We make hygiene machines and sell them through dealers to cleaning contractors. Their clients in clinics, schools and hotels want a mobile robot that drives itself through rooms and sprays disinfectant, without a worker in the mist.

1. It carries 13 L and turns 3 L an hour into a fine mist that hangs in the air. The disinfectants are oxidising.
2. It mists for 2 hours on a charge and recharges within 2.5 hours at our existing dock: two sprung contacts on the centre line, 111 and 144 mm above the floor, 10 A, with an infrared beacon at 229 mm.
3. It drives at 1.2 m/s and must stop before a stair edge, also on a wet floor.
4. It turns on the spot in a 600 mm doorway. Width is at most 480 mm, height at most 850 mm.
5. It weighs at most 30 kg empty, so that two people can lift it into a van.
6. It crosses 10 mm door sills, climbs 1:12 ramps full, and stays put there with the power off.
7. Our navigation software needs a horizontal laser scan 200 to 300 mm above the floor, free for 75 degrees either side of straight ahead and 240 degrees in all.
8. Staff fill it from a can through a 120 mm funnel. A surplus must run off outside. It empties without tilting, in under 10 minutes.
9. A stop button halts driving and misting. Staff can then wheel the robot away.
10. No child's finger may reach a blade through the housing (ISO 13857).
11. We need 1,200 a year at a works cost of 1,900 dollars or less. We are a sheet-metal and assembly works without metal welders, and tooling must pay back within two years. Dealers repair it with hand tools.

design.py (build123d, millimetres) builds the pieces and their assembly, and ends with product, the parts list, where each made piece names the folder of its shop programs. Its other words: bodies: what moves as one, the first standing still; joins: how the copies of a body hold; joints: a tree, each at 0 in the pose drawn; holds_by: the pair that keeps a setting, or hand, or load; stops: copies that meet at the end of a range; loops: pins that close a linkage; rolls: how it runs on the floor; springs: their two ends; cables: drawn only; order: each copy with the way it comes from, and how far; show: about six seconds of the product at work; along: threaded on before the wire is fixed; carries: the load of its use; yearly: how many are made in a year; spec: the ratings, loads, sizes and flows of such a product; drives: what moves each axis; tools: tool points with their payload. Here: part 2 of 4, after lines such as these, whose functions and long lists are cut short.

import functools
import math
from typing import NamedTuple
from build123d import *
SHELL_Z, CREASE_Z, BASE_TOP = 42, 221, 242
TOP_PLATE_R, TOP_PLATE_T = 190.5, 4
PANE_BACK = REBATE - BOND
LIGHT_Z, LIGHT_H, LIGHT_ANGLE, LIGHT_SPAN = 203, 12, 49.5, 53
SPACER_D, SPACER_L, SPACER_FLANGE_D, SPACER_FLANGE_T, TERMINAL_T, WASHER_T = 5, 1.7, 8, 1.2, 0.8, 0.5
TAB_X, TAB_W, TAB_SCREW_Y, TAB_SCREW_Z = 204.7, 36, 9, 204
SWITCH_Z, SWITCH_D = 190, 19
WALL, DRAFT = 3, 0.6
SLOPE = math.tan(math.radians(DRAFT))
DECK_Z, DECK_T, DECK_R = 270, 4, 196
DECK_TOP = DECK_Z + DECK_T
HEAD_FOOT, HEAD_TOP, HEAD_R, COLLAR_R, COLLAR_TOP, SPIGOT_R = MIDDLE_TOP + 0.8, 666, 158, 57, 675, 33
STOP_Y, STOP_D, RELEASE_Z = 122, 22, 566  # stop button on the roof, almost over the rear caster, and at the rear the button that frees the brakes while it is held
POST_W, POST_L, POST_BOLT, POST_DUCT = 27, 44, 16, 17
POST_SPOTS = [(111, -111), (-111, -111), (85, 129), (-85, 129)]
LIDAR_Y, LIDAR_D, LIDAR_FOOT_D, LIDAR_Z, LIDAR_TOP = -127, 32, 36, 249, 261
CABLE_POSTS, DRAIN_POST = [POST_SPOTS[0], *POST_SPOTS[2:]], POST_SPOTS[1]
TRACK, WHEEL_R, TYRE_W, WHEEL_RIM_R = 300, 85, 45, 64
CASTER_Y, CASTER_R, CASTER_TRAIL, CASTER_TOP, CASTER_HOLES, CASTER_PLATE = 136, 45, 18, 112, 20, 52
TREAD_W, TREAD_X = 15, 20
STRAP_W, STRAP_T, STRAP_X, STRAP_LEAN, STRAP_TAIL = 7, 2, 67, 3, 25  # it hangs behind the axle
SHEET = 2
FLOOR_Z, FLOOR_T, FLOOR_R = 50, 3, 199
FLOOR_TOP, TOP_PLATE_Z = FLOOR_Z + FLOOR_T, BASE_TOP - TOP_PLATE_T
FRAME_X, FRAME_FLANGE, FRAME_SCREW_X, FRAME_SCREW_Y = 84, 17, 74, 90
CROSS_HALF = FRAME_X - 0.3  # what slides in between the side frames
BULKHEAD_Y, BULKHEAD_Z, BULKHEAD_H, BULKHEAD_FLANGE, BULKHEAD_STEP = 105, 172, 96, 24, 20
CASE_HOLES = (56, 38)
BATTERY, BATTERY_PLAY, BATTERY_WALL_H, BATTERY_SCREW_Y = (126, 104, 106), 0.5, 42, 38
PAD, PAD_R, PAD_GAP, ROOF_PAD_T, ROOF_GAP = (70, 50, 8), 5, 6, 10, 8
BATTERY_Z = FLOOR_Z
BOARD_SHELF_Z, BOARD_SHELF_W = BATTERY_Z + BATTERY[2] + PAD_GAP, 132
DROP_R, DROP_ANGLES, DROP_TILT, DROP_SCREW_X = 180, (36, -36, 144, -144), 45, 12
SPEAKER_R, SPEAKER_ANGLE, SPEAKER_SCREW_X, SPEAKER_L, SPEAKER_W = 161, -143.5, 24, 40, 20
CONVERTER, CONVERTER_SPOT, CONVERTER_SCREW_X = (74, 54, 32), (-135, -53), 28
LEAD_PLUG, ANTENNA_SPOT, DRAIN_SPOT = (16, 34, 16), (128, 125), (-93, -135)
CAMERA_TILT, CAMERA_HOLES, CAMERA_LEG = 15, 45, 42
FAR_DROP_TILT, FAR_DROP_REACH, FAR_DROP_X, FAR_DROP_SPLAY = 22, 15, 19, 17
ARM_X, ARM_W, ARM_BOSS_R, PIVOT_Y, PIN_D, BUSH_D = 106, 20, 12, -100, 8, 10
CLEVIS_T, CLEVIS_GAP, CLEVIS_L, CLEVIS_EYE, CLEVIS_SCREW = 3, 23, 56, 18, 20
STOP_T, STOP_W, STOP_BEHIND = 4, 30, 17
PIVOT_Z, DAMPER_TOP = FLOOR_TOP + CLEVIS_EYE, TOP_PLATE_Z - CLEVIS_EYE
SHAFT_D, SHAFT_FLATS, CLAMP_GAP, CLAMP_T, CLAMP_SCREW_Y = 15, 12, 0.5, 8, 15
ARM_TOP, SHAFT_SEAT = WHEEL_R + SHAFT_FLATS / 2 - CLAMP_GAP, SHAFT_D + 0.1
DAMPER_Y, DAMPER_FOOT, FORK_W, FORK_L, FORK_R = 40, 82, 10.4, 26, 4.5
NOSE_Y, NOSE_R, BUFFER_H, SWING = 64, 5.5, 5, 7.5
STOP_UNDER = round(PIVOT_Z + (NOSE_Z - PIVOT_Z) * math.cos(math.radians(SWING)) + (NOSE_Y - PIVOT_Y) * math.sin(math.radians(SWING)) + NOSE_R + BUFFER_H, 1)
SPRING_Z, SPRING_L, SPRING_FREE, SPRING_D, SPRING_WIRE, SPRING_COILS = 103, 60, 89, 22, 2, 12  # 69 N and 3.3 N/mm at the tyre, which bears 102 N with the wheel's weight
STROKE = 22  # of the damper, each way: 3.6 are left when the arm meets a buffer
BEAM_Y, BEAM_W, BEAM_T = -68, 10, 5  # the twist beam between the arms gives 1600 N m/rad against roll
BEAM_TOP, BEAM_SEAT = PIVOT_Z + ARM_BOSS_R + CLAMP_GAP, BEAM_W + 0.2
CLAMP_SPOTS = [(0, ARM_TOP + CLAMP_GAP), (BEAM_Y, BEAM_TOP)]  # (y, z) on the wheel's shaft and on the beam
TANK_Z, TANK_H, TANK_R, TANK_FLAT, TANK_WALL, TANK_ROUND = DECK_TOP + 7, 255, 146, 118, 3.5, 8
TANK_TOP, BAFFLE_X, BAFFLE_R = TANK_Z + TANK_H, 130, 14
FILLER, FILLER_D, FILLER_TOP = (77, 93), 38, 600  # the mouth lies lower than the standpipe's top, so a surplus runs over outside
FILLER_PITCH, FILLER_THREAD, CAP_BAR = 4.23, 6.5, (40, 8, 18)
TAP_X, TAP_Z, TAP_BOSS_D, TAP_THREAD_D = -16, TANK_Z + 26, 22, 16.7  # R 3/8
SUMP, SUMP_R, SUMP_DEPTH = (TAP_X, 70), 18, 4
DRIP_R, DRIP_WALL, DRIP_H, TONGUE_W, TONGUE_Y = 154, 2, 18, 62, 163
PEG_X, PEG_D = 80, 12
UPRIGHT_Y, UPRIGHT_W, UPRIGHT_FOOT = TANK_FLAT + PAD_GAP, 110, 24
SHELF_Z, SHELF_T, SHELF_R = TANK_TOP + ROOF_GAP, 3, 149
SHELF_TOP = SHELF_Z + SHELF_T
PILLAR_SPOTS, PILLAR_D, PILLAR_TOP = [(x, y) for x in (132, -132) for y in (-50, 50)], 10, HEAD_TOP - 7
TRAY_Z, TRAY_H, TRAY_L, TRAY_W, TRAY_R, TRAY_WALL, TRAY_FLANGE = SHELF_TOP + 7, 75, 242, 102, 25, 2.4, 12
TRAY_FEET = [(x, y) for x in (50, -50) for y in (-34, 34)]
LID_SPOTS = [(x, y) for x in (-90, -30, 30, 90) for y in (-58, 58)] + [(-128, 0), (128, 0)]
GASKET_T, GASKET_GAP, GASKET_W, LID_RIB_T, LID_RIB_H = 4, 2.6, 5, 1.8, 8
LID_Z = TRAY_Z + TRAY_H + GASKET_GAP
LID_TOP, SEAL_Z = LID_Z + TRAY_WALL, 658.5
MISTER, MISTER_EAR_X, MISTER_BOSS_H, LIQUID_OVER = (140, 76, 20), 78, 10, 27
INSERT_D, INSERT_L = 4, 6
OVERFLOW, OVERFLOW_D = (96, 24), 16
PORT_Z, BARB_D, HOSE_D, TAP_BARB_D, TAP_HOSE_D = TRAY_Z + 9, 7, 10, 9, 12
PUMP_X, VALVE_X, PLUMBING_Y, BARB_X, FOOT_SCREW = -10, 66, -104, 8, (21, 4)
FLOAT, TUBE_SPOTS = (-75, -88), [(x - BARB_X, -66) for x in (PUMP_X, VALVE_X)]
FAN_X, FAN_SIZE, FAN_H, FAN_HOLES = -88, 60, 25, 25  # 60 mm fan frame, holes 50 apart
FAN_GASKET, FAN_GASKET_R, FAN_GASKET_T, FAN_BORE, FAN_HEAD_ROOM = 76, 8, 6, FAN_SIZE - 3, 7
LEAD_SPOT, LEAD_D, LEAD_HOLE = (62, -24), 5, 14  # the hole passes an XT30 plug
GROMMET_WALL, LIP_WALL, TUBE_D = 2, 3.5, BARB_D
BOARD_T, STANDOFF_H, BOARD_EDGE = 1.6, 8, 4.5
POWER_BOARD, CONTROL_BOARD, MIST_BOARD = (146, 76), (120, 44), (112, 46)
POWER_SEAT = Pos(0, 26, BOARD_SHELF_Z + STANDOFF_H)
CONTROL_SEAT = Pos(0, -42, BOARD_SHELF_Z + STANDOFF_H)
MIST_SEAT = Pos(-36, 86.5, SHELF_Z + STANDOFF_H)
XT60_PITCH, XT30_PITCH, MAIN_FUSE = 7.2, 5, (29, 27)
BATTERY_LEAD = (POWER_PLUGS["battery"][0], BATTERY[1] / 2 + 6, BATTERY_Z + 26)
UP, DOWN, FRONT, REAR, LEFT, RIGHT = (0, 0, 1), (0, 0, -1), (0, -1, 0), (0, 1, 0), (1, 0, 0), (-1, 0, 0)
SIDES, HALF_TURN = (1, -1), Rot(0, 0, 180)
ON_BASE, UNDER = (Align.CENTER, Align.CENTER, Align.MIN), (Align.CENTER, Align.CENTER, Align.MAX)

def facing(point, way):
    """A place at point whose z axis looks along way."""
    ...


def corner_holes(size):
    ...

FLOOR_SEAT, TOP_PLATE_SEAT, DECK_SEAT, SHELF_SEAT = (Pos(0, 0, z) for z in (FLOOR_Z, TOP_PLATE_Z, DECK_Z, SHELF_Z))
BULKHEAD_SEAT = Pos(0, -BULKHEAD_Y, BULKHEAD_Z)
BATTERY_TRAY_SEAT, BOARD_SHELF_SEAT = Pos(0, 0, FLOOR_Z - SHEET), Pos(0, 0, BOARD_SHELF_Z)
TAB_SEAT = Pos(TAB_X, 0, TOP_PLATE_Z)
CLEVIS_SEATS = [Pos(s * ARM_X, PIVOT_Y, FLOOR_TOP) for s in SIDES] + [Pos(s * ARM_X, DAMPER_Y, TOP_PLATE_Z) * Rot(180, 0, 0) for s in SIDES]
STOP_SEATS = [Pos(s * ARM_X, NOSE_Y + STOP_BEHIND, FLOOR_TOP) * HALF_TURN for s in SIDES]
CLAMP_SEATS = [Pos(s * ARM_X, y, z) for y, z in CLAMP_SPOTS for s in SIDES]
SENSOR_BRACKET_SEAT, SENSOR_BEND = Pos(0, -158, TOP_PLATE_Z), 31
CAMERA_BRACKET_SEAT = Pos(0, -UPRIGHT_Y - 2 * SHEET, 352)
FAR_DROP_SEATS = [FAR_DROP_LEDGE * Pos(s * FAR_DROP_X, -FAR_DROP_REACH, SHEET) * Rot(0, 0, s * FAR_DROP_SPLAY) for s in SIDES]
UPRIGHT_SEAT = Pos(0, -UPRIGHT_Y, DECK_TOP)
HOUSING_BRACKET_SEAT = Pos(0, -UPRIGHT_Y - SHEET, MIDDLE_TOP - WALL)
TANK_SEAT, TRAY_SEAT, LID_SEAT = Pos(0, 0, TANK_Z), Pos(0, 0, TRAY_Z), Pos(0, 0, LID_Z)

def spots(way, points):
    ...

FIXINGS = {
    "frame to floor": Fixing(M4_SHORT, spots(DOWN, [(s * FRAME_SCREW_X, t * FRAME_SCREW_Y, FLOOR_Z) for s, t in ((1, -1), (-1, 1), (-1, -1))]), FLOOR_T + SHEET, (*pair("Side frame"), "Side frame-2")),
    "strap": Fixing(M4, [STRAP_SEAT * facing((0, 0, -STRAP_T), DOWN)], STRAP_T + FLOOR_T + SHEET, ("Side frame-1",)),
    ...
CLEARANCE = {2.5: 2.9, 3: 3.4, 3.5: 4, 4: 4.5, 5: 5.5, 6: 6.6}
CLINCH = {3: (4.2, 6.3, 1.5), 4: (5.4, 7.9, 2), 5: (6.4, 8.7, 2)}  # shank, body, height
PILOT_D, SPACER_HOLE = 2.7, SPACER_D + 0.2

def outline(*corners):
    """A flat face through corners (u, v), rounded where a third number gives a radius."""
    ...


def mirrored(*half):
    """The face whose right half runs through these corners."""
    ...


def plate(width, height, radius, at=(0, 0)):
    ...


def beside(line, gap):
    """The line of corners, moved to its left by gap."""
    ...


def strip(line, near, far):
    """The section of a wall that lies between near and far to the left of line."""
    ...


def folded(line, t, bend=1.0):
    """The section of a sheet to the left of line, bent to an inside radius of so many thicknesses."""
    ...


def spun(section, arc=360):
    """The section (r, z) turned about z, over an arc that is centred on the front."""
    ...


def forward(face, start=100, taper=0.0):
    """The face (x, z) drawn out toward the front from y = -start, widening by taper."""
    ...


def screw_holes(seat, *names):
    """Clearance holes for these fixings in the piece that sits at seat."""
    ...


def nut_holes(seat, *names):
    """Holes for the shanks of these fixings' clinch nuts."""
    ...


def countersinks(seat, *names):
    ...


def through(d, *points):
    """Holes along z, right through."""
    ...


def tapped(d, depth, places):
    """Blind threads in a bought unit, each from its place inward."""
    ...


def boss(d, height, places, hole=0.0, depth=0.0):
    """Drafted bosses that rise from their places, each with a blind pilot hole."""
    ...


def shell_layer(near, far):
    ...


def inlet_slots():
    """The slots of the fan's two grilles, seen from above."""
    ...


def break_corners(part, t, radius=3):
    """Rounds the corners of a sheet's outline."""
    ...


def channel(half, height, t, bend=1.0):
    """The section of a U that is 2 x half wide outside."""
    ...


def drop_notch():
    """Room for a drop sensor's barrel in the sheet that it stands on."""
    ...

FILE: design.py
def make_bulkhead():
    """Narrow below, so that it slides out over the caster bridge with the case that it carries."""
    half = CASE_HOLES[0] + 14
    with BuildPart() as bulkhead:
        extrude(Plane.XY.offset(-BULKHEAD_STEP) * channel(CROSS_HALF, BULKHEAD_FLANGE, SHEET), BULKHEAD_H / 2 + BULKHEAD_STEP)
        break_corners(bulkhead, SHEET)
        extrude(Plane.XZ * mirrored((half, -BULKHEAD_H / 2, 4), (half, -BULKHEAD_STEP)), -SHEET)
        extrude(Plane.XZ * plate(96, 60, 8), 4, both=True, mode=Mode.SUBTRACT)  # sockets and cooling air
        screw_holes(BULKHEAD_SEAT, "case")
        nut_holes(BULKHEAD_SEAT, "bulkhead")
    return bulkhead.part


def make_battery_tray():
    """Carries the battery, and comes out with it from under the floor plate."""
    half_x, half_y = (size / 2 + BATTERY_PLAY for size in BATTERY[:2])
    flat_x, flat_y, ear_x, ear_y = half_x - SHEET, half_y - SHEET, FRAME_SCREW_X + 8, BATTERY_SCREW_Y - 12
    with BuildPart() as tray:
        for plane, half, length in ((Plane.XZ, half_x, 40), (Plane.YZ, half_y, 64)):
            with BuildPart() as walls:
                extrude(plane * channel(half + SHEET, BATTERY_WALL_H, SHEET), length / 2, both=True)
                break_corners(walls, SHEET)
        extrude(mirrored((ear_x, -flat_y, 4), (ear_x, -ear_y, 4), (flat_x, -ear_y, 2), (flat_x, ear_y, 2), (ear_x, ear_y, 4), (ear_x, flat_y, 4)), SHEET)
        screw_holes(BATTERY_TRAY_SEAT, "battery tray")
    return tray.part


def standoff_spots(*boards):
    return [(seat.position.X + x, seat.position.Y + y) for seat, size in boards for x, y in corner_holes(size)]


BASE_STANDOFFS = standoff_spots((POWER_SEAT, POWER_BOARD), (CONTROL_SEAT, CONTROL_BOARD))
MIST_STANDOFFS = standoff_spots((MIST_SEAT, MIST_BOARD))


def make_board_shelf():
    """Carries the boards and slides out to the rear with them; its foam pad holds the battery down."""
    with BuildPart() as shelf:
        extrude(Plane.XZ * channel(CROSS_HALF, 25, SHEET), BOARD_SHELF_W / 2, both=True)
        break_corners(shelf, SHEET)
        nut_holes(BOARD_SHELF_SEAT, "board shelf")
        through(CLINCH[3][0], *BASE_STANDOFFS)
    return shelf.part


def make_foam_pad():
    with BuildPart() as pad:
        extrude(plate(*PAD[:2], PAD_R), PAD[2])
    return pad.part


def make_roof_pad():
    """Thick enough to take up the scatter of the tank's height."""
    with BuildPart() as pad:
        extrude(plate(*PAD[:2], PAD_R), ROOF_PAD_T)
    return pad.part


def make_top_plate():
    with BuildPart() as top:
        Cylinder(TOP_PLATE_R, TOP_PLATE_T, align=ON_BASE)
        through(LIDAR_FOOT_D + 1, (0, LIDAR_Y))
        through(POST_DUCT, *CABLE_POSTS)
        through(BARB_D + 2 * LIP_WALL, DRAIN_POST)
        nut_holes(TOP_PLATE_SEAT, "post")
        countersinks(TOP_PLATE_SEAT, *TOP_PLATE_SCREWS)
    return top.part


TOP_PLATE_SCREWS = ("frame to top", "damper clevis", "tab to top", "sensor bracket", "lidar", "converter")


def make_shell_tab():
    with BuildPart() as tab:
        extrude(Plane.XZ * folded([(0, -43), (0, -21), (-16, 0), (-42, 0)], SHEET), TAB_W / 2, both=True)
        break_corners(tab, SHEET)
        nut_holes(TAB_SEAT, "tab to top", "shell sides")
    return tab.part


def make_sensor_bracket():
    """Holds the dock sensor level and the lower camera looking up."""
    tilt, leg = math.radians(CAMERA_TILT), 36
    with BuildPart() as bracket:
        extrude(Plane.YZ * folded([(-23, -SHEET), (0, -SHEET), (0, -SENSOR_BEND), (-leg * math.sin(tilt), -SENSOR_BEND - leg * math.cos(tilt))], SHEET), 40, both=True)
        break_corners(bracket, SHEET)
        nut_holes(SENSOR_BRACKET_SEAT, "sensor bracket")
        screw_holes(SENSOR_BRACKET_SEAT, "lower camera", "dock sensor")
    return bracket.part


# ---------------------------------------------------------------- Suspension
def pin_hole(d, y, z):
    with Locations(facing((0, y, z), LEFT)):
        Cylinder(d / 2, 60, mode=Mode.SUBTRACT)


def make_clevis():
    height = CLEVIS_EYE + 10
    with BuildPart() as clevis:
        extrude(Plane.XZ * channel(CLEVIS_GAP / 2 + CLEVIS_T, height, CLEVIS_T), CLEVIS_L / 2, both=True)
        extrude(Plane.YZ * mirrored((CLEVIS_L / 2, 0), (CLEVIS_L / 2, 18, 4), (12, height, 6)), 20, both=True, mode=Mode.INTERSECT)
        pin_hole(PIN_D, 0, CLEVIS_EYE)
        nut_holes(CLEVIS_SEATS[0], "pivot clevis")
    return clevis.part


def make_stop_bracket():
    height = STOP_UNDER - FLOOR_TOP
    with BuildPart() as stop:
        extrude(Plane.YZ * folded([(-27, 0), (0, 0), (0, height), (26, height)], STOP_T), STOP_W / 2, both=True)
        break_corners(stop, STOP_T)
        screw_holes(STOP_SEATS[0], "stop bracket")
    return stop.part


def arm_face():
    """The swing arm from the side, about its pivot; its underside rises, to clear the floor plate at full droop."""
    top, nose, r = ARM_TOP - PIVOT_Z, NOSE_Y - PIVOT_Y, ARM_BOSS_R
    chin = top - 2 * NOSE_R
    with BuildSketch() as face:
        add(outline((0, r), (60, r, 10), (72, top, 10), (nose, top), (nose, chin), (nose - 6, chin, 8), (nose - 18, 3.5, 10), (100, -3, 30), (70, -3, 30), (50, -7, 30), (16, -7, 10), (5, -r, 8), (0, -r)))
        Circle(r)
        with Locations((nose, top - NOSE_R)):
            Circle(NOSE_R)
    return face.sketch


ARM_BORES, LEAD_IN = [(BUSH_D, 0, 0), (PIN_D, DAMPER_Y - PIVOT_Y, DAMPER_FOOT - PIVOT_Z)], 0.5
ARM_SEATS = [(-PIVOT_Y, SHAFT_SEAT, WHEEL_R - SHAFT_FLATS / 2 - PIVOT_Z), (BEAM_Y - PIVOT_Y, BEAM_SEAT, BEAM_TOP - BEAM_T - PIVOT_Z)]  # middle, width and floor, for the shaft's flats and the beam
ARM_SCREWS = [(y - PIVOT_Y + t * CLAMP_SCREW_Y, z - CLAMP_GAP - PIVOT_Z) for y, z in CLAMP_SPOTS for t in SIDES]


def make_swing_arm():
    with BuildPart() as arm:
        extrude(Plane.YZ * arm_face(), ARM_W / 2, both=True)
        for d, y, z in ARM_BORES:
            pin_hole(d, y, z)
            with Locations(*[facing((t * (ARM_W / 2 - LEAD_IN - 0.5), y, z), (t, 0, 0)) for t in SIDES]):
                Cone(d / 2 - 0.5, d / 2 + 1.5, 2, align=ON_BASE, mode=Mode.SUBTRACT)
        extrude(plate(FORK_W, FORK_L, FORK_R, (0, DAMPER_Y - PIVOT_Y)), 30, both=True, mode=Mode.SUBTRACT)  # fork for the damper's eye
        for y, width, floor in ARM_SEATS:
            with Locations((0, y, floor)):
                Box(ARM_W, width, SHAFT_FLATS, align=ON_BASE, mode=Mode.SUBTRACT)
        through(6, *[(0, y) for y, _ in ARM_SCREWS])
    return arm.part


CLAMP_L = 2 * CLAMP_SCREW_Y + 18


def make_shaft_clamp():
    with BuildPart() as clamp:
        extrude(plate(ARM_W, CLAMP_L, 4), CLAMP_T)
        screw_holes(CLAMP_SEATS[0], "shaft clamp")
    return clamp.part


def make_twist_beam():
    """Clamped in both arms: it lets them rise together, and twists when the body rolls."""
    with BuildPart() as beam:
        extrude(plate(2 * ARM_X + ARM_W + 6, BEAM_W, 2.5), -BEAM_T)
    return beam.part


PIN_R, PIN_HEAD_R, PIN_HEAD_H, CLIP_GROOVE_R, CLIP_GROOVE_W, PIN_TAIL = 3.98, 5.5, 2, 3, 0.8, 2
PIVOT_GRIP, DAMPER_GRIP = CLEVIS_GAP + 2 * CLEVIS_T + 0.7, ARM_W + 0.3


def headed_pin(grip):
    """A pin with its head on z = 0 and a groove for a DIN 6799 clip."""
    end = -grip - CLIP_GROOVE_W - PIN_TAIL
    with BuildPart() as pin:
        with BuildSketch(Plane.XZ):
            Polygon((0, end), (PIN_R - 0.5, end), (PIN_R, end + 0.5), (PIN_R, 0), (PIN_HEAD_R, 0), (PIN_HEAD_R, PIN_HEAD_H), (0, PIN_HEAD_H), align=None)
            with Locations((CLIP_GROOVE_R, -grip)):
                Rectangle(2, CLIP_GROOVE_W, align=(Align.MIN, Align.MAX), mode=Mode.SUBTRACT)
        revolve(axis=Axis.Z)
    return pin.part


def make_pivot_pin():
    return headed_pin(PIVOT_GRIP)


def make_damper_pin():
    return headed_pin(DAMPER_GRIP)


def tube(outer, inner, length):
    with BuildPart() as piece:
        Cylinder(outer / 2, length, align=ON_BASE)
        Hole(inner / 2)
    return piece.part


def make_spring():
    return tube(SPRING_D, SPRING_D - 2 * SPRING_WIRE, SPRING_L)


# ---------------------------------------------------------------- Posts, deck and tank cradle
POST_H = DECK_Z - BASE_TOP


def post_face():
    with BuildSketch() as face:
        RectangleRounded(POST_W, POST_L, 4)
        RectangleRounded(POST_W - 7, POST_DUCT + 3, 3, mode=Mode.SUBTRACT)  # cable duct
        with Locations(*[(0, t * POST_BOLT) for t in SIDES]):
            Circle(CLEARANCE[5] / 2, mode=Mode.SUBTRACT)
    return face.sketch


def make_post():
    with BuildPart() as post:
        extrude(post_face(), POST_H)
    return post.part


def make_deck_plate():
    with BuildPart() as deck:
        Cylinder(DECK_R, DECK_T, align=ON_BASE)
        through(POST_DUCT, *CABLE_POSTS)
        through(BARB_D + 2 * LIP_WALL, DRAIN_POST)
        through(PEG_D + 0.4, *[(s * PEG_X, 0) for s in SIDES])
        screw_holes(DECK_SEAT, "post")
        nut_holes(DECK_SEAT, "skirt", "upright")
    return deck.part


def upright():
    """Cradles one flat of the tank and carries the mist shelf."""
    height = SHELF_Z - SHEET - DECK_TOP
    with BuildPart() as piece:
        extrude(Plane.YZ * folded([(-UPRIGHT_FOOT, 0), (0, 0), (0, height), (18, height)], SHEET), UPRIGHT_W / 2, both=True)
        break_corners(piece, SHEET)
        screw_holes(UPRIGHT_SEAT, "upright")
        nut_holes(UPRIGHT_SEAT, "housing bracket", "shelf")
    return piece.part


def make_front_upright():
    with BuildPart() as piece:
        add(upright())
        nut_holes(UPRIGHT_SEAT, "camera bracket")
    return piece.part


def make_rear_upright():
    with BuildPart() as piece:
        add(upright())
        nut_holes(HALF_TURN * UPRIGHT_SEAT, "hatch")
        arch = plate(TONGUE_W + 4, 2 * (TAP_Z - DECK_TOP + 18), 8)  # over the tap and the drip tray's tongue
        extrude(Plane.XZ * arch, UPRIGHT_FOOT, both=True, mode=Mode.SUBTRACT)
        break_corners(piece, SHEET)
    return piece.part


def make_camera_bracket():
    """Tilts the upper camera toward the floor, and carries the far drop sensors above it."""
    tilt, rise, leg = math.radians(CAMERA_TILT), math.radians(FAR_DROP_TILT), FAR_DROP_REACH + 9
    y, z = -CAMERA_LEG * math.sin(tilt), CAMERA_LEG * math.cos(tilt)
    with BuildPart() as bracket:
        extrude(Plane.YZ * folded([(y - leg * math.cos(rise), z + leg * math.sin(rise)), (y, z), (0, 0), (0, -25)], SHEET), FAR_DROP_X + 19, both=True)
        for seat in FAR_DROP_SEATS:
            extrude(CAMERA_BRACKET_SEAT.inverse() * seat * drop_notch(), SHEET + 1, both=True, mode=Mode.SUBTRACT)
        break_corners(bracket, SHEET, 2)
        screw_holes(CAMERA_BRACKET_SEAT, "upper camera", "camera bracket", "far drop sensor")
    return bracket.part


def make_housing_bracket():
    with BuildPart() as bracket:
        extrude(Plane.YZ * folded([(0, -26), (0, 0), (-23, 0)], SHEET), 20, both=True)
        break_corners(bracket, SHEET)
        with BuildSketch(Plane.XZ):  # slots, to set its height to the housing's
            with Locations(*[(p.position.X, p.position.Z - HOUSING_BRACKET_SEAT.position.Z) for p in FIXINGS["housing bracket"].places[:2]]):
                SlotCenterToCenter(3, CLEARANCE[4], rotation=90)
        extrude(amount=SHEET, mode=Mode.SUBTRACT)
        nut_holes(HOUSING_BRACKET_SEAT, "middle housing")
    return bracket.part


# ---------------------------------------------------------------- Tank and mist unit
def tank_plan(inset):
    """Round with two flats; the two grooves reach into the liquid as slosh baffles."""
    with BuildSketch() as plan:
        Circle(TANK_R - inset)
        Rectangle(400, 2 * (TANK_FLAT - inset), mode=Mode.INTERSECT)
        with Locations(*[(s * (BAFFLE_X + 20), 0) for s in SIDES]):
            SlotCenterToCenter(40, 2 * (BAFFLE_R + inset), mode=Mode.SUBTRACT)
        fillet(plan.vertices().filter_by(lambda v: abs(v.Y) < 40 and abs(v.X) > BAFFLE_X + 1), TANK_ROUND + 3.5 - inset)
        fillet(plan.vertices().filter_by(lambda v: abs(v.Y) > 100), 30 - inset)
    return plan.sketch


@functools.cache
def tank_body(inset):
    """The tank's outside, or with inset its inside, before the openings are cut."""
    with BuildPart() as body:
        extrude(Plane.XY.offset(inset) * tank_plan(inset), TANK_H - 2 * inset)
        fillet([edge for face in body.faces().filter_by(Plane.XY) for edge in face.edges()], TANK_ROUND - inset)
        sump = beside([(0, -SUMP_DEPTH), (SUMP_R, -SUMP_DEPTH, 8), (SUMP_R + 8, 0, 8), (SUMP_R + 14, 0)], inset)
        with Locations(SUMP):
            add(spun(outline(*sump, (SUMP_R + 14, inset + 1), (0, inset + 1))))
    return body.part


FILLER_BORE = 30

TANK_PORTS = [*[(spot, TUBE_D + 2 * GROMMET_WALL) for spot in TUBE_SPOTS], (FLOAT, OVERFLOW_D + 2 * GROMMET_WALL), (OVERFLOW, OVERFLOW_D + 2 * LIP_WALL), (FILLER, FILLER_BORE)]
TANK_HOLES = [(Pos(*spot, TANK_H), d) for spot, d in TANK_PORTS] + [(facing((TAP_X, TANK_FLAT, TAP_Z - TANK_Z), REAR), TAP_BOSS_D)]


def make_tank():
    with BuildPart() as tank:
        add(tank_body(0))
        add(tank_body(TANK_WALL), mode=Mode.SUBTRACT)
        for place, d in TANK_HOLES:
            with Locations(place):
                Cylinder(d / 2, 2 * TANK_WALL + 2, mode=Mode.SUBTRACT)
    return tank.part


DRIP_FEET, DRIP_EAR_R, COLLAR_BORE = TANK_Z - DECK_TOP - DRIP_WALL, 9, 14
DRIP_RINGS = [(38, 0, 360), (116, 0, 360), *[(132, start, 55) for start in (10, 115, 190, 295)]]  # radius, start and arc of each foot; the outer four bear the tank's edge
SPOUT_Z, SPOUT_GRIP = TOP_PLATE_Z - 20, 15  # the drain's spout reaches through its post into the base, where pincers reach the hose's clamp
SPOUT_L, SPOUT_R, SPOUT_BORE_R = TANK_Z - DRIP_WALL - SPOUT_Z, BARB_D / 2 - 0.1, 2.2


def drip_plan(inset):
    """At the rim: wider than the mist shelf, notched for the uprights, with a tongue under the tap and an ear over each post."""
    with BuildSketch() as plan:
        Circle(DRIP_R)
        with Locations(*[(0, s * (UPRIGHT_Y - 1 + 30)) for s in SIDES]):
            Rectangle(UPRIGHT_W + 3, 60, mode=Mode.SUBTRACT)
        with Locations((0, TONGUE_Y / 2)):
            Rectangle(TONGUE_W, TONGUE_Y)
        with Locations(*POST_SPOTS):
            Circle(DRIP_EAR_R)
        fillet(plan.vertices().filter_by(lambda v: abs(v.Y) > 90 and all(math.dist((v.X - DRIP_EAR_R, v.Y), spot) > 0.1 for spot in POST_SPOTS)), 3)
        if inset:
            offset(amount=-inset)
    return plan.sketch


def drip_body(inset, height=DRIP_H):
    """The drip tray's dish, whose floor the tank stands on at z = 0; two hollow posts locate the tank by its grooves."""
    floor = inset - DRIP_WALL
    with BuildPart() as body:
        extrude(Plane.XY.offset(floor) * drip_plan(inset), height - floor, taper=1)
        mirror(about=Plane.XY.offset((height + floor) / 2), mode=Mode.REPLACE)
        with Locations((*SUMP, floor)):
            Cone(SUMP_R + 4 - floor / 2, SUMP_R + 12 - floor / 2, SUMP_DEPTH + 0.5, align=UNDER)
        with Locations(*[(s * BAFFLE_X, 0, floor) for s in SIDES]):
            Cone(BAFFLE_R - 1 + floor, BAFFLE_R - 2 + floor, DRIP_H - 2, align=ON_BASE, mode=Mode.SUBTRACT)
    return body.part


def drip_bores(grow=0.0):
    """Through the three collars, and the upper half of the drain's spout."""
    with BuildPart() as holes:
        with Locations(*[(x, y, -DRIP_WALL) for x, y in CABLE_POSTS]):
            Cone(COLLAR_BORE / 2 - 0.35 + grow, COLLAR_BORE / 2 + grow, DRIP_H + DRIP_WALL, align=ON_BASE)
        with Locations((*DRAIN_POST, 0)):
            Cone(SPOUT_BORE_R - SLOPE * SPOUT_L / 2 + grow, SPOUT_BORE_R + grow, SPOUT_L / 2 + DRIP_WALL, align=UNDER)
    return holes.part


def make_drip_tray():
    with BuildPart() as tray:
        add(drip_body(0))
        add(drip_body(DRIP_WALL, DRIP_H + 1), mode=Mode.SUBTRACT)
        with Locations(*[(x, y, -1) for x, y in CABLE_POSTS]):  # collars keep liquid out of the cable ducts
            Cone(DRIP_EAR_R - 0.35, DRIP_EAR_R - 0.7, DRIP_H + 1, align=ON_BASE)
        for r, start, arc in DRIP_RINGS:  # feet
            foot = outline((r - 1.1, -DRIP_WALL), (r - 1, -DRIP_WALL - DRIP_FEET), (r + 1, -DRIP_WALL - DRIP_FEET), (r + 1.1, -DRIP_WALL))
            revolve(Rot(0, 0, start) * (Plane.XZ * foot), Axis.Z, arc)
        boss(PEG_D - 0.3, DRIP_FEET + DECK_T - 0.5, spots(DOWN, [(s * PEG_X, 0, -DRIP_WALL) for s in SIDES]), PEG_D - 3.6, DRIP_FEET + DECK_T - 0.5)  # pegs in the deck plate
        with Locations((*DRAIN_POST, -DRIP_WALL - SPOUT_L)):  # spout for 7 mm hose, cored from both ends
            Cone(SPOUT_R, SPOUT_R + SLOPE * SPOUT_L, SPOUT_L, align=ON_BASE)
            Cone(SPOUT_BORE_R, SPOUT_BORE_R - SLOPE * SPOUT_L / 2, SPOUT_L / 2, align=ON_BASE, mode=Mode.SUBTRACT)
        add(drip_bores(), mode=Mode.SUBTRACT)
    return tray.part


def make_mist_shelf():
    with BuildPart() as shelf:
        with BuildSketch() as plan:
            Circle(SHELF_R)
            Rectangle(400, 2 * (UPRIGHT_Y - 2), mode=Mode.INTERSECT)
            fillet(plan.vertices().filter_by(lambda v: abs(v.Y) > 100), 10)
        extrude(amount=SHELF_T)
        through(FILLER_D + 6, FILLER)
        through(OVERFLOW_D + 3, OVERFLOW)
        through(HOSE_D + 10, *TUBE_SPOTS)
        through(32, FLOAT)
        nut_holes(SHELF_SEAT, "pump and valve")
        through(CLINCH[3][0], *MIST_STANDOFFS)
        screw_holes(SHELF_SEAT, "shelf", "pillar foot", "mist tray")
    return shelf.part


PILLAR_H, PILLAR_THREAD, PILLAR_DRILL = PILLAR_TOP - SHELF_TOP, 10, 14


def make_pillar():
    with BuildPart() as pillar:
        Cylinder(PILLAR_D / 2, PILLAR_H, align=ON_BASE)
        ends = [facing((0, 0, 0), DOWN), Pos(0, 0, PILLAR_H)]
        tapped(4, PILLAR_THREAD, ends)
        tapped(3.3, PILLAR_DRILL, ends)
    return pillar.part


def tray_plan(grow):
    return plate(TRAY_L + 2 * grow, TRAY_W + 2 * grow, TRAY_R + grow)


def tray_body(inset):
    with BuildPart() as body:
        extrude(Plane.XY.offset(TRAY_H) * tray_plan(-inset), inset - TRAY_H, taper=1)
        fillet(body.faces().sort_by(Axis.Z)[0].edges(), 3.6 - inset)
    return body.part


LID_BOSSES = spots(DOWN, [(x, y, TRAY_H - TRAY_WALL) for x, y in LID_SPOTS])
HEAD_BOSSES = [Pos(t * MISTER_EAR_X, 0, TRAY_WALL) for t in SIDES]
INSERT_SPOTS = [Pos(x, y, TRAY_H) for x, y in LID_SPOTS] + [p * Pos(0, 0, MISTER_BOSS_H) for p in HEAD_BOSSES]
TRAY_PORTS = spots(FRONT, [(x + BARB_X, 2.5 - TRAY_W / 2, PORT_Z - TRAY_Z) for x in (PUMP_X, VALVE_X)])


def pilots(places, depth, grow=0.0):
    """Pilot holes for 3.5 mm thread-forming screws."""
    with BuildPart() as holes:
        with Locations(*places):
            Cone(PILOT_D / 2 - depth * SLOPE / 2 + grow, PILOT_D / 2 + depth * SLOPE / 2 + grow, depth + grow, align=UNDER)
    return holes.part


def insert_holes(grow=0.0):
    """For the heat-set inserts that the lid and the mist head are screwed to."""
    with BuildPart() as holes:
        for place in INSERT_SPOTS:
            with Locations(place):
                Cylinder(INSERT_D / 2 + grow, (INSERT_L + 1.5 if place.position.Z == TRAY_H else MISTER_BOSS_H) + grow, align=UNDER)
    return holes.part


def make_mist_tray():
    level, foot = TRAY_WALL + MISTER[2] + LIQUID_OVER, TRAY_Z - SHELF_TOP
    with BuildPart() as tray:
        add(tray_body(0))
        extrude(Plane.XY.offset(TRAY_H) * tray_plan(TRAY_FLANGE), -TRAY_WALL)
        boss(BARB_D - 0.1, 13.5, TRAY_PORTS)  # feed and drain spigots for 7 mm hose
        add(tray_body(TRAY_WALL), mode=Mode.SUBTRACT)
        with Locations(*[p * Pos(0, 0, 13.5) for p in TRAY_PORTS]):
            Cone(2, 2.2, 16, align=UNDER, mode=Mode.SUBTRACT)
        boss(2 * INSERT_D, INSERT_L + 1, LID_BOSSES)
        boss(2 * INSERT_D, MISTER_BOSS_H, HEAD_BOSSES)
        add(insert_holes(), mode=Mode.SUBTRACT)
        boss(7.5, foot, spots(DOWN, [(x, y, 0) for x, y in TRAY_FEET]), PILOT_D + 0.1, foot)
        r, low = OVERFLOW_D / 2, TANK_TOP - 13 - TRAY_Z  # the standpipe sets the depth over the discs and returns the rest to the tank
        with Locations(OVERFLOW):
            Cylinder(r - 1, 10, mode=Mode.SUBTRACT)
            add(spun(outline((r - 1.1, low), (r - 0.1, low + 4), (r + 0.2, 0), (r + 0.2, TRAY_WALL), (r - 0.35, level), (r - 1.65, level), (r - 2.2, 1), (r - 1.9, low))))
    return tray.part


def make_gasket():
    with BuildPart() as gasket:
        extrude(tray_plan(GASKET_W - TRAY_WALL), GASKET_T)
        extrude(tray_plan(-TRAY_WALL), GASKET_T, mode=Mode.SUBTRACT)
    return gasket.part


RISER_R, GLAND_R, GLAND_H = 50, 35.4, 4  # squeezes the O-ring by 14 %
FAN_BOSSES = [(FAN_X + sx * FAN_HOLES, sy * FAN_HOLES) for sx in SIDES for sy in SIDES]


def make_mist_lid():
    seal = SEAL_Z - LID_Z
    with BuildPart() as lid:
        extrude(tray_plan(TRAY_FLANGE), TRAY_WALL)
        through(2 * RISER_R - 6, (0, 0))
        riser = outline((RISER_R - 3, 0), (RISER_R, TRAY_WALL), (GLAND_R + 2.2, seal - 1), (GLAND_R + 2, seal + GLAND_H), (GLAND_R + 0.05, seal + GLAND_H), (GLAND_R, seal), (SPIGOT_R + 0.3, seal), (SPIGOT_R + 0.35, seal - 2), (SPIGOT_R + 1.5, seal - 2.5))
        revolve(Plane.XZ * riser, Axis.Z)  # narrows, so that large drops fall back; the O-ring lies in its mouth
        extrude(tray_plan(-TRAY_WALL - 0.3) - tray_plan(-TRAY_WALL - 1.7), -GASKET_GAP - 2, taper=1)  # lip inside the gasket
        extrude(Plane.XY.offset(TRAY_WALL) * (tray_plan(GASKET_W - TRAY_WALL) - tray_plan(GASKET_W - TRAY_WALL - LID_RIB_T)), LID_RIB_H, taper=DRAFT)  # rib over the gasket, which keeps the lid straight between its screws
        extrude(plate(1.8, TRAY_W - 2 * TRAY_WALL - 2, 0.6, (-RISER_R - 4, 0)), -6, taper=1)  # baffle that leads the air over the liquid
        boss(7, GASKET_GAP, spots(DOWN, [(x, y, 0) for x, y in LID_SPOTS]))  # limit the gasket's squeeze
        boss(6.8, 11, spots(DOWN, [(x, y, 0) for x, y in FAN_BOSSES]))
        add(fan_pilots(), mode=Mode.SUBTRACT)
        with BuildSketch(Plane.XY.offset(TRAY_WALL)):  # keeps a hand in the open riser off the fan
            add(inlet_slots())
        extrude(amount=-TRAY_WALL, mode=Mode.SUBTRACT)
        through(LEAD_HOLE, LEAD_SPOT)
        screw_holes(LID_SEAT, "mist lid")
    return lid.part


def fan_pilots(grow=0.0):
    return pilots([Pos(x, y, TRAY_WALL) for x, y in FAN_BOSSES], 11.5, grow)


def make_fan_gasket():
    """Seals the fan to the grille in the roof, so that no fog is drawn through the housing; squeezed by a third."""
    with BuildPart() as gasket:
        extrude(plate(FAN_GASKET, FAN_GASKET, FAN_GASKET_R), FAN_GASKET_T)
        through(FAN_BORE, (0, 0))
        through(FAN_HEAD_ROOM, *[(x - FAN_X, y) for x, y in FAN_BOSSES])
    return gasket.part


def bare_board(size, *pegs):
    with BuildPart() as board:
        extrude(plate(*size, 3), BOARD_T)
        through(3.2, *corner_holes(size))
        for peg in pegs:  # of a fuse holder
            through(2.4, peg)
    return board.part


def make_power_board():
    return bare_board(POWER_BOARD, MAIN_FUSE)


def make_control_board():
    return bare_board(CONTROL_BOARD)


def make_mist_board():
    return bare_board(MIST_BOARD)


# ---------------------------------------------------------------- Bought units
TAPPED = {  # thread, depth, places
    "Caster plate": (4, 4, spots(UP, [(sx * CASTER_HOLES, sy * CASTER_HOLES, CASTER_TOP) for sx in SIDES for sy in SIDES])),
    "Lidar base": (3, 8, spots(UP, [(t * 26, 0, 0) for t in SIDES])),
    "Depth camera": (3, 5.5, spots(REAR, [(t * CAMERA_HOLES / 2, 0, 0) for t in SIDES])),
    "Dock sensor": (3, 7.5, spots(REAR, [(t * 9, 0, -2) for t in SIDES])),
    "Drop sensor": (3, 9, spots(DOWN, [(t * DROP_SCREW_X, 0, 0) for t in SIDES])),
    "Speaker": (3, 8.5, spots(DOWN, [(t * SPEAKER_SCREW_X, 0, 0) for t in SIDES])),
    "Computer": (4, 8, spots(FRONT, [(sx * CASE_HOLES[0], 0, sz * CASE_HOLES[1]) for sx in SIDES for sz in SIDES])),
    "Converter": (4, 8, spots(UP, [(t * CONVERTER_SCREW_X, 0, 0) for t in SIDES])),
}
TAPPED["Servo driver"], TAPPED["Far drop sensor"] = TAPPED["Computer"], TAPPED["Drop sensor"]


def turned(*corners):
    """Adds the section (r, z) turned about z."""
    revolve(Plane.XZ * outline(*corners), Axis.Z)


def wheel_ring(*corners, mode=Mode.ADD):
    """Adds the section (x, r) turned about x."""
    revolve(outline(*corners), Axis.X, mode=mode)


def blocks(size, *points, mode=Mode.ADD):
    with Locations(*points):
        Box(*size, mode=mode)


def rods(d, length, places, mode=Mode.ADD):
    with Locations(*places):
        Cylinder(d / 2, length, align=ON_BASE, mode=mode)


HUB_BEARING_XS, SHAFT_END, SHAFT_SHOULDER = (-24, 15), ARM_X - ARM_W / 2 - 2 - TRACK / 2, ARM_X + ARM_W / 2 - TRACK / 2
BRAKE_RS, BRAKE_X, BRAKE_GAP = (24, 35), 22, 0.3


def make_hub_stator():
    """Hollow shaft with two flats, the wound stator, and inside that the magnet and sprung plate of the brake."""
    with BuildPart() as stator:
        r = SHAFT_D / 2
        wheel_ring((SHAFT_END, 4), (SHAFT_END, r - 0.6), (SHAFT_END + 0.6, r), (-10, r), (-10, 13), (-2, 13), (-2, 36), (-16, 36, 2), (-16, 48, 2), (-12, 48), (-12, 53), (12, 53), (12, 48), (16, 48, 2), (16, 36, 2), (2, 36), (2, 13), (10, 13), (10, r), (25, r), (25, 0), (-12, 0), (-12, 4))
        wheel_ring((2, BRAKE_RS[0]), (BRAKE_X, BRAKE_RS[0]), (BRAKE_X, BRAKE_RS[1]), (2, BRAKE_RS[1]))
        blocks((60, 20, 4), *[(SHAFT_SHOULDER - 30, 0, s * (SHAFT_FLATS / 2 + 2)) for s in SIDES], mode=Mode.SUBTRACT)
    return stator.part


def make_hub_rotor():
    """Rim with the magnets, a low inner cover, and a conical outer one that carries the brake's lining."""
    half = TYRE_W / 2
    with BuildPart() as rotor:
        wheel_ring((-half - 4, 0), (-half - 4, 47, 3), (-half, 58), (-half, WHEEL_RIM_R), (half, WHEEL_RIM_R), (half + 12, 48, 4), (half + 12, 0))
        wheel_ring((-30, 0), (-30, 7.7), (-24, 7.7), (-24, 16), (-15, 16), (-15, 20), (-20, 24), (-20, 53.6), (20, 53.6), (28, 44), (28, BRAKE_RS[1]), (BRAKE_X + BRAKE_GAP, BRAKE_RS[1]), (BRAKE_X + BRAKE_GAP, 22), (15, 20), (15, 16), (24, 16), (24, 13), (27, 13), (27, 0), mode=Mode.SUBTRACT)
    return rotor.part


def make_hub_bearing():
    """6002, sealed."""
    with BuildPart() as bearing:
        wheel_ring((0, 7.53), (0, 10), (0.6, 10), (0.6, 13.5), (0, 13.5), (0, 16), (9, 16), (9, 13.5), (8.4, 13.5), (8.4, 10), (9, 10), (9, 7.53))
    return bearing.part


def make_tyre():
    half, shoulder = TYRE_W / 2, WHEEL_R - 3
    with BuildPart() as tyre:
        with BuildSketch() as section:
            with BuildLine():
                Polyline((-half, shoulder), (-half, WHEEL_RIM_R), (half, WHEEL_RIM_R), (half, shoulder))
                ThreePointArc((half, shoulder), (0, WHEEL_R), (-half, shoulder))
            make_face()
            fillet(section.vertices().group_by(Axis.Y)[-1], 7)
        revolve(axis=Axis.X)
    return tyre.part


def make_caster_plate():
    with BuildPart() as piece:
        extrude(Plane.XY.offset(CASTER_TOP) * plate(CASTER_PLATE, CASTER_PLATE, 6), -4)
        turned((0, CASTER_TOP - 4), (22, CASTER_TOP - 4), (22, CASTER_TOP - 11, 2), (6, CASTER_TOP - 11), (6, CASTER_TOP - 22), (0, CASTER_TOP - 22))
        tapped(*TAPPED["Caster plate"])
    return piece.part


def make_caster_body():
    """The swivel, and the body that hangs between the two treads."""
    top = CASTER_TOP - 11
    with BuildPart() as body:
        with BuildSketch(Plane.YZ):
            with Locations((CASTER_TRAIL, CASTER_R)):
                Circle(CASTER_R - 9)
            Polygon((CASTER_TRAIL - 36, CASTER_R), (CASTER_TRAIL + 30, CASTER_R + 19), (17, top - 6), (-17, top - 6), align=None)
        extrude(amount=12, both=True)
        extrude(Plane.XZ * mirrored((7.8, 9, 4), (4.5, 36, 20), (4.5, 42), (12, 47), (12, top)), 70, both=True, mode=Mode.INTERSECT)
        turned((0, top - 9), (20, top - 9), (22, top - 6), (22, top), (0, top))
        tapped(12.1, 11.5, [Pos(0, 0, top)])
        with Locations(facing((0, CASTER_TRAIL, CASTER_R), LEFT)):
            Cylinder(3.5, 2 * TREAD_X + TREAD_W)
        rods(9, 2.4, [facing((s * (TREAD_X - TREAD_W / 2 - 0.5), CASTER_TRAIL, CASTER_R), (s, 0, 0)) for s in SIDES])
        rods(12, 2, [facing((s * (TREAD_X + TREAD_W / 2 - 1.9), CASTER_TRAIL, CASTER_R), (s, 0, 0)) for s in SIDES])
    return body.part


def make_caster_wheel():
    half = TREAD_W / 2
    with BuildPart() as wheel:
        wheel_ring((2 - half, 3.55), (2 - half, 31), (-half, 34), (-half, CASTER_R, 6), (half, CASTER_R, 6), (half, 34), (half - 2, 31), (half - 2, 3.55))
    return wheel.part


PISTON_Z, PISTON_H = 158, 6


def make_damper_body():
    collar, low, high = SPRING_Z + SPRING_L, PISTON_Z - PISTON_H / 2 - STROKE, PISTON_Z + PISTON_H / 2 + STROKE
    with BuildPart() as body:
        turned((3.05, low - 4), (8, low - 4), (8, collar), (12.5, collar), (12.5, collar + 4), (8, collar + 4), (8, DAMPER_TOP - 16), (5, DAMPER_TOP - 12), (5, DAMPER_TOP - 4), (0, DAMPER_TOP - 4), (0, high), (6.5, high), (6.5, low), (3.05, low))
        with Locations(facing((0, 0, DAMPER_TOP), LEFT)):
            Cylinder(7, CLEVIS_GAP - 1)
        pin_hole(PIN_D + 0.06, 0, DAMPER_TOP)
    return body.part


def make_damper_rod():
    seat = SPRING_Z - 3
    with BuildPart() as rod:
        turned((0, DAMPER_FOOT + 4), (4.5, DAMPER_FOOT + 4), (4.5, seat - 5), (7, seat - 3), (7, seat), (3, seat), (3, PISTON_Z - PISTON_H / 2), (6.45, PISTON_Z - PISTON_H / 2), (6.45, PISTON_Z + PISTON_H / 2), (0, PISTON_Z + PISTON_H / 2))
        with Locations(facing((0, 0, DAMPER_FOOT), LEFT)):
            Cylinder(7, FORK_W - 0.6)
        pin_hole(PIN_D + 0.06, 0, DAMPER_FOOT)
    return rod.part


def make_spring_retainer():
    seat = SPRING_Z - 3
    with BuildPart() as retainer:
        turned((3.1, seat), (7.1, seat), (7.1, seat - 1.5), (12.5, seat - 1.5), (12.5, SPRING_Z), (8.7, SPRING_Z), (8.7, SPRING_Z + 2), (3.1, SPRING_Z + 2))
        blocks((6.2, 14, 12), (0, 7, SPRING_Z), mode=Mode.SUBTRACT)
    return retainer.part


def make_bush():
    with BuildPart() as bush:
        turned((PIN_D / 2 + 0.02, -8), (BUSH_D / 2 - 0.3, -8), (BUSH_D / 2 + 0.02, -7.5), (BUSH_D / 2 + 0.02, 0), (7.5, 0), (7.5, 1), (PIN_D / 2 + 0.02, 1))
    return bush.part


def make_clip():
    with BuildPart() as clip:
        add(tube(12, 6, 0.7))
        blocks((6, 5.26, 2), (4, 0, 0), mode=Mode.SUBTRACT)
    return clip.part


def make_buffer():
    with BuildPart() as buffer:
        Cylinder(6, BUFFER_H, align=UNDER)
    return buffer.part


def make_antistatic_strap():
    """Longer than its height over the floor, so that its tail drags."""
    x, half = STRAP_X - FRAME_SCREW_X, STRAP_W / 2
    with BuildPart() as strap:
        extrude(Plane.YZ * strip([(0, -STRAP_T), (10, -STRAP_T, 4), (14, -FLOOR_Z, 12), (14 + STRAP_TAIL, -FLOOR_Z)], 0, STRAP_T), 20, both=True)
        extrude(Plane.XZ * outline((x - half, 0), (x - half - STRAP_LEAN, -FLOOR_Z), (x + half - STRAP_LEAN, -FLOOR_Z), (x + half, 0)), -2 * STRAP_TAIL, mode=Mode.INTERSECT)
        extrude(plate(18, 12, 2, (-3, 0)), -STRAP_T)  # eyelet
        through(CLEARANCE[4], (0, 0))
    return strap.part


def make_lidar_base():
    foot = LIDAR_Z - TOP_PLATE_Z
    with BuildPart() as base:
        extrude(plate(62, 38, 8), -16)
        turned((0, 0), (LIDAR_FOOT_D / 2, 0), (LIDAR_FOOT_D / 2, foot - 4), (LIDAR_D / 2 + 0.5, foot), (3, foot), (3, foot + 7), (0, foot + 7))
        blocks((4, 10, 6), (32, 0, -10))
        tapped(*TAPPED["Lidar base"])
    return base.part


def make_lidar_head():
    low, top = LIDAR_Z - TOP_PLATE_Z + 0.2, LIDAR_TOP - TOP_PLATE_Z
    with BuildPart() as head:
        turned((3.05, low), (LIDAR_D / 2 + 0.3, low), (LIDAR_D / 2, top, 1), (0, top), (0, low + 7), (3.05, low + 7))
        rods(6, 5, spots(FRONT, [(s * 4.5, -13, low + 5.8) for s in SIDES]), Mode.SUBTRACT)
    return head.part


def make_depth_camera():
    with BuildPart() as camera:
        with BuildSketch(Plane.XZ):
            SlotOverall(90, 25)
        extrude(amount=25)
        rods(9, 2, spots(FRONT, [(x, -24, 0) for x in (-32, -17, 0, 32)]), Mode.SUBTRACT)
        blocks((4, 10, 5), (45, -10, 0))
        tapped(*TAPPED["Depth camera"])
    return camera.part


def make_dock_sensor():
    with BuildPart() as sensor:
        extrude(Plane.XZ * plate(28, 16, 2), 32)
        rods(5, 3, spots(FRONT, [(s * 4.5, -32, 3) for s in SIDES]))
        blocks((4, 10, 5), (-15, -12, -2))
        tapped(*TAPPED["Dock sensor"])
    return sensor.part


def make_drop_sensor():
    """Its barrel looks forward and down, through the face that it stands on."""
    with BuildPart() as sensor:
        extrude(plate(32, 14, 3), 14)
        barrel = Pos(0, 0, 2) * Rot(180 - DROP_TILT, 0, 0)
        rods(9, 8, [barrel])
        tapped(6, 1, [barrel * Pos(0, 0, 8)])
        blocks((10, 5, 4), (0, 0, 15))
        tapped(*TAPPED["Drop sensor"])
    return sensor.part


def make_speaker():
    with BuildPart() as speaker:
        extrude(plate(2 * SPEAKER_SCREW_X + 8, 10, 4), 10)
        extrude(plate(SPEAKER_L, SPEAKER_W, 8), 10)
        turned((0, 10), (8, 10), (8, 18), (0, 18))
        extrude(plate(SPEAKER_L - 4, SPEAKER_W - 4, 6), 3, mode=Mode.SUBTRACT)
        tapped(*TAPPED["Speaker"])
    return speaker.part


def shell_sticker(depth, t, length, height, z):
    with BuildPart() as sticker:
        add(shell_layer(depth, depth + t))
        add(forward(plate(length, height, 1, (0, z))), mode=Mode.INTERSECT)
    return sticker.part


def make_led_tape():
    return shell_sticker(PANE_BACK, 1.4, 156, 5, LIGHT_Z)


def make_antenna():
    with BuildPart() as antenna:
        turned((0, 0), (9, 0), (9, -9, 2), (4.5, -9), (4, -40, 3), (0, -40))
    return antenna.part


def make_converter():
    with BuildPart() as converter:
        extrude(plate(*CONVERTER[:2], 5), -CONVERTER[2])
        blocks((14, 8, 9), *[(x, CONVERTER[1] / 2, CONVERTER_LEAD_Z) for x in CONVERTER_LEADS.values()])
        tapped(*TAPPED["Converter"])
    return converter.part


def make_lead_plug():
    """Plug and socket, mated along y, on their holder."""
    width, length, height = LEAD_PLUG
    with BuildPart() as plug:
        extrude(plate(width, length / 2, 2), 4)
        extrude(Plane.XZ * plate(width, height - 4, 2, (0, height / 2 + 2)), length / 2, both=True)
    return plug.part


def make_contact_spacer():
    """A little longer than the shell is thick, so that the screw clamps strip, spacer and terminal metal to metal."""
    with BuildPart() as spacer:
        back = SPACER_L + SPACER_FLANGE_T
        turned((1.35, 0), (SPACER_D / 2, 0), (SPACER_D / 2, SPACER_L), (SPACER_FLANGE_D / 2, SPACER_L), (SPACER_FLANGE_D / 2, back), (1.35, back))
    return spacer.part


def make_ring_terminal():
    with BuildPart() as terminal:
        extrude(plate(6, 14, 2.9, (0, -4)), TERMINAL_T)
        rods(4.5, 7, [facing((0, -7, 2.4), FRONT)])
        through(2.7, (0, 0))
    return terminal.part


def make_battery():
    with BuildPart() as battery:
        Box(*BATTERY, align=ON_BASE)
        fillet(battery.edges(), 4)
        blocks((16, 11, 12), (BATTERY_LEAD[0], BATTERY[1] / 2 + 4.5, BATTERY_LEAD[2] - BATTERY_Z - 6))  # XT60 socket
    return battery.part


def finned_case(name, fins):
    """A case that is screwed to a bulkhead from outside; +y is inward."""
    with BuildPart() as case:
        extrude(Plane.XZ * plate(124, 88, 4), -22)
        blocks((2, 10, 56), *[(x, 26, -14) for x in fins])
        tapped(*TAPPED[name])
    return case.part


COMPUTER_FRONT = {"upper camera": (18, 22), "lower camera": (36, 0), "lidar": (38, 22)}
COMPUTER_BACK = {"left antenna": (54, 34), "supply": (32, 34), "control": (8, 34), "speaker": (-34, 34), "right antenna": (-54, 34)}
DRIVER_FRONT, DRIVER_MOTORS = {"supply": (30, 18), "can": (-14, 18), "enable": (-36, 18)}, 68
CONVERTER_LEADS, CONVERTER_LEAD_Z = {"in": 22, "out": -10}, -20


def make_computer():
    with BuildPart() as computer:
        add(finned_case("Computer", range(-56, 57, 8)))
        blocks((14, 8, 7), *[(x, -2, z) for x, z in COMPUTER_FRONT.values()], *[(x, 24, z) for x, z in COMPUTER_BACK.values()])
    return computer.part


def make_servo_driver():
    with BuildPart() as driver:
        add(finned_case("Servo driver", range(-36, 37, 8)))
        blocks((18, 8, 10), *[(x, -2, z) for x, z in DRIVER_FRONT.values()])  # sockets on the outer face
        blocks((13, 14, 26), *[(s * DRIVER_MOTORS, 13, -31) for s in SIDES])  # motor sockets, clear of the caster's sweep
    return driver.part


def make_power_switch():
    with BuildPart() as switch:
        turned((0, -28), (8, -28), (8, -14), (SWITCH_D / 2, -14), (SWITCH_D / 2, 0), (11, 0), (10, 2), (7.5, 2), (7.5, 1), (7, 1), (7, 2), (0, 2))
    return switch.part


def panel_nut(d):
    with BuildPart() as nut:
        with BuildSketch():
            RegularPolygon(d / 2 + 3, 8, rotation=0)
            Circle(d / 2, mode=Mode.SUBTRACT)
        extrude(amount=-4)
    return nut.part


def make_stop_switch():
    with BuildPart() as switch:
        turned((0, -30), (10, -30), (10, -14), (STOP_D / 2, -14), (STOP_D / 2, 0), (15, 0), (15, 6), (13, 8), (8.1, 8), (8.1, -2), (0, -2))
    return switch.part


def make_stop_button():
    with BuildPart() as button:
        turned((0, 2), (8, 2), (8, 12), (17, 12), (17, 21, 3), (8, 24, 20), (0, 24))
    return button.part


def grommet(bore, wall=GROMMET_WALL):
    """A barbed top-hat grommet, a little tight in its hole and on what passes through it."""
    r, hole = bore / 2, bore / 2 + wall
    with BuildPart() as piece:
        turned((r - 0.15, -6), (hole - 0.3, -6), (hole + 0.6, -4.6), (hole + 0.15, -4.3), (hole + 0.15, 0), (hole + 2, 0), (hole + 2, 2), (r - 0.15, 2))
    return piece.part


def lip_seal(bore):
    """A grommet that touches with a thin, conical lip only: it slides by hand and follows the tank sideways."""
    lip, inner = bore / 2 - 0.3, bore / 2 + LIP_WALL - 1.5
    with BuildPart() as piece:
        add(grommet(2 * inner, 1.5))
        turned((inner, 2), (lip, -2.4), (lip, -3.6), (inner, 0.2))
    return piece.part


def make_float_switch():
    """One float for empty and one for full."""
    depth = TANK_H - 14
    with BuildPart() as switch:
        turned((0, -depth), (5, -depth), (5, 2 - depth), (7.5, 3 - depth), (7.5, 30 - depth), (3, 31 - depth), (3, -38), (7.5, -37), (7.5, -13), (3, -12), (3, -9), (OVERFLOW_D / 2 - 1, -9), (OVERFLOW_D / 2, -7), (OVERFLOW_D / 2, 2), (12, 2), (12, 4), (5, 4), (5, 14), (0, 14))
    return switch.part


def make_filler_neck():
    """38 mm bottle thread, on a spigot that is spin-welded into the tank."""
    shoulder, spigot = TANK_TOP - FILLER_TOP, FILLER_BORE / 2
    with BuildPart() as neck:
        turned((13, shoulder - 3), (spigot - 0.5, shoulder - 3), (spigot, shoulder - 2.5), (spigot, shoulder), (FILLER_D / 2, shoulder), (FILLER_D / 2, 0), (16, 0), (16, shoulder + 6), (13, shoulder + 2))
    return neck.part


def make_strainer():
    with BuildPart() as strainer:
        turned((0, -45), (13, -45), (15.7, 0), (18, 0), (18, 1), (14.5, 1), (11.9, -43.8), (0, -43.8))
        for angle in range(0, 180, 30):
            with Locations(Rot(0, 0, angle) * Pos(0, 0, -24)):
                Box(40, 1.5, 32, mode=Mode.SUBTRACT)
    return strainer.part


def make_filler_cap():
    """38 mm bottle thread, with a vent, and a bar that thumb and finger turn from above."""
    r = FILLER_D / 2
    with BuildPart() as cap:
        turned((0, 1), (r, 1), (r, -FILLER_THREAD), (r + 0.4, -FILLER_THREAD - 0.4), (r + 0.4, -11), (22, -11), (22, 4, 1.5), (0, 4))
        extrude(Plane.XY.offset(4) * plate(*CAP_BAR[:2], 3), CAP_BAR[2], taper=2)
        fillet(cap.faces().sort_by(Axis.Z)[-1].edges(), 2)
        through(1.5, (0, 10))
        with Locations((0, 0, -4.5)):
            with PolarLocations(22, 16):
                Cylinder(1.2, 13)
    return cap.part


BLOCK_W, BLOCK_L, BARB_L = 32, 26, 12


def ported_block():
    """A head on a foot, with two barbs toward the mist tray and the passage between them."""
    z = PORT_Z - SHELF_TOP
    extrude(plate(BLOCK_W, BLOCK_L, 4), z + 12)
    extrude(plate(2 * FOOT_SCREW[0] + 10, 10, 4, (0, FOOT_SCREW[1])), 3)
    through(CLEARANCE[3], *[(t * FOOT_SCREW[0], FOOT_SCREW[1]) for t in SIDES])
    rods(BARB_D, BARB_L, spots(REAR, [(t * BARB_X, BLOCK_L / 2, z) for t in SIDES]))
    rods(4.2, 30, spots(REAR, [(t * BARB_X, -3, z) for t in SIDES]), Mode.SUBTRACT)
    rods(4, 2 * BARB_X, [facing((-BARB_X, 0, z), LEFT)], Mode.SUBTRACT)


def make_pump():
    with BuildPart() as pump:
        ported_block()
        rods(25, 46, [Pos(0, 0, PORT_Z - SHELF_TOP + 12)])
    return pump.part


def make_drain_valve():
    with BuildPart() as valve:
        ported_block()
        rods(24, 28, [Pos(0, 0, PORT_Z - SHELF_TOP + 12)])
    return valve.part


def make_hose_clamp(d):
    with BuildPart() as clamp:
        add(tube(d + 1, d - 0.4, 5))
        blocks((4, 2.5, 5), (0, d / 2 + 1.4, 2.5))
    return clamp.part

def hose(d, barb, radius, *corners):
    """A hose along these corners, a little tight on its barb."""
    with BuildPart() as piece:
        with BuildLine() as way:
            FilletPolyline(*corners, radius=radius)
        with BuildSketch(Plane(origin=corners[0], z_dir=Vector(corners[1]) - Vector(corners[0]))):
            Circle(d / 2)
            Circle(barb / 2 - 0.1, mode=Mode.SUBTRACT)
        sweep(path=way.wire())
    return piece.part


HOSE_END_Y, TUBE_TOP = PLUMBING_Y + BLOCK_L / 2 + 2, PORT_Z - 10


def make_elbow_hose():
    """From a tube in the tank's roof to the pump or the valve."""
    return hose(HOSE_D, BARB_D, 9, (0, 0, TUBE_TOP - 10), (0, 0, PORT_Z), (0, HOSE_END_Y - TUBE_SPOTS[0][1], PORT_Z))


def make_drain_hose():
    """From the drip tray's spout, past the electrics, to below the floor plate."""
    return hose(HOSE_D, BARB_D, 60, (*DRAIN_POST, SPOUT_Z + SPOUT_GRIP), (*DRAIN_POST, 200), (*DRAIN_SPOT, 130), (*DRAIN_SPOT, FLOOR_Z - 4))


TAP_BARB_Y, TAP_BORE, TAP_HOSE_X, HOSE_CLIP = 24, 7, 15, (42, 58)
TAP_BOSS_L, PICK_UP_BEND, PICK_UP_DROP = 8, 26, TAP_Z - (TANK_Z - SUMP_DEPTH + TANK_WALL + 2.5)
HOSE_MOUTH, PICK_UP_MOUTH = (0, TAP_BARB_Y, 38), (0, -PICK_UP_BEND - PICK_UP_DROP, -PICK_UP_DROP)


def make_tap_boss():
    """Rp 3/8 thread outside the tank, and a barb for the pick-up inside."""
    with BuildPart() as socket:
        rods(TAP_BOSS_D, TAP_BOSS_L, [facing((0, 0, 0), FRONT)])
        chamfer(socket.edges().sort_by(Axis.Y)[0], 1)
        rods(TAP_BARB_D, BARB_L, [facing((0, -TAP_BOSS_L, 0), FRONT)])
        rods(TAP_BOSS_D + 6, 5, [facing((0, 0, 0), REAR)])
        tapped(TAP_THREAD_D, 11, [facing((0, 5, 0), REAR)])
        rods(TAP_BORE, TAP_BOSS_L + BARB_L, [facing((0, 0, 0), FRONT)], Mode.SUBTRACT)
    return socket.part


def make_tap_body():
    """Angle cock: in along y from the tank, out to the side."""
    with BuildPart() as body:
        rods(TAP_THREAD_D, 15, [facing((0, -4, 0), REAR)])
        rods(24, 26, [facing((0, 11, 0), REAR)])
        rods(TAP_BARB_D, 16, [facing((10, TAP_BARB_Y, 0), LEFT)])
        rods(15, 24, [facing((0, 15, 0), REAR)], Mode.SUBTRACT)
        rods(TAP_BORE, 30, [facing((0, -10, 0), REAR), facing((0, TAP_BARB_Y, 0), LEFT)], Mode.SUBTRACT)
    return body.part


def make_tap_plug():
    with BuildPart() as plug:
        rods(14.94, 23, [facing((0, 15, 0), REAR)])
        extrude(Plane.XZ.offset(-37.2) * plate(13, 36, 5, (0, 11.5)), -4)
        rods(TAP_BORE, 15, [facing((0, 14, 0), REAR)], Mode.SUBTRACT)
        rods(TAP_BORE - 0.4, 9, [Pos(0, TAP_BARB_Y, 0)], Mode.SUBTRACT)
    return plug.part
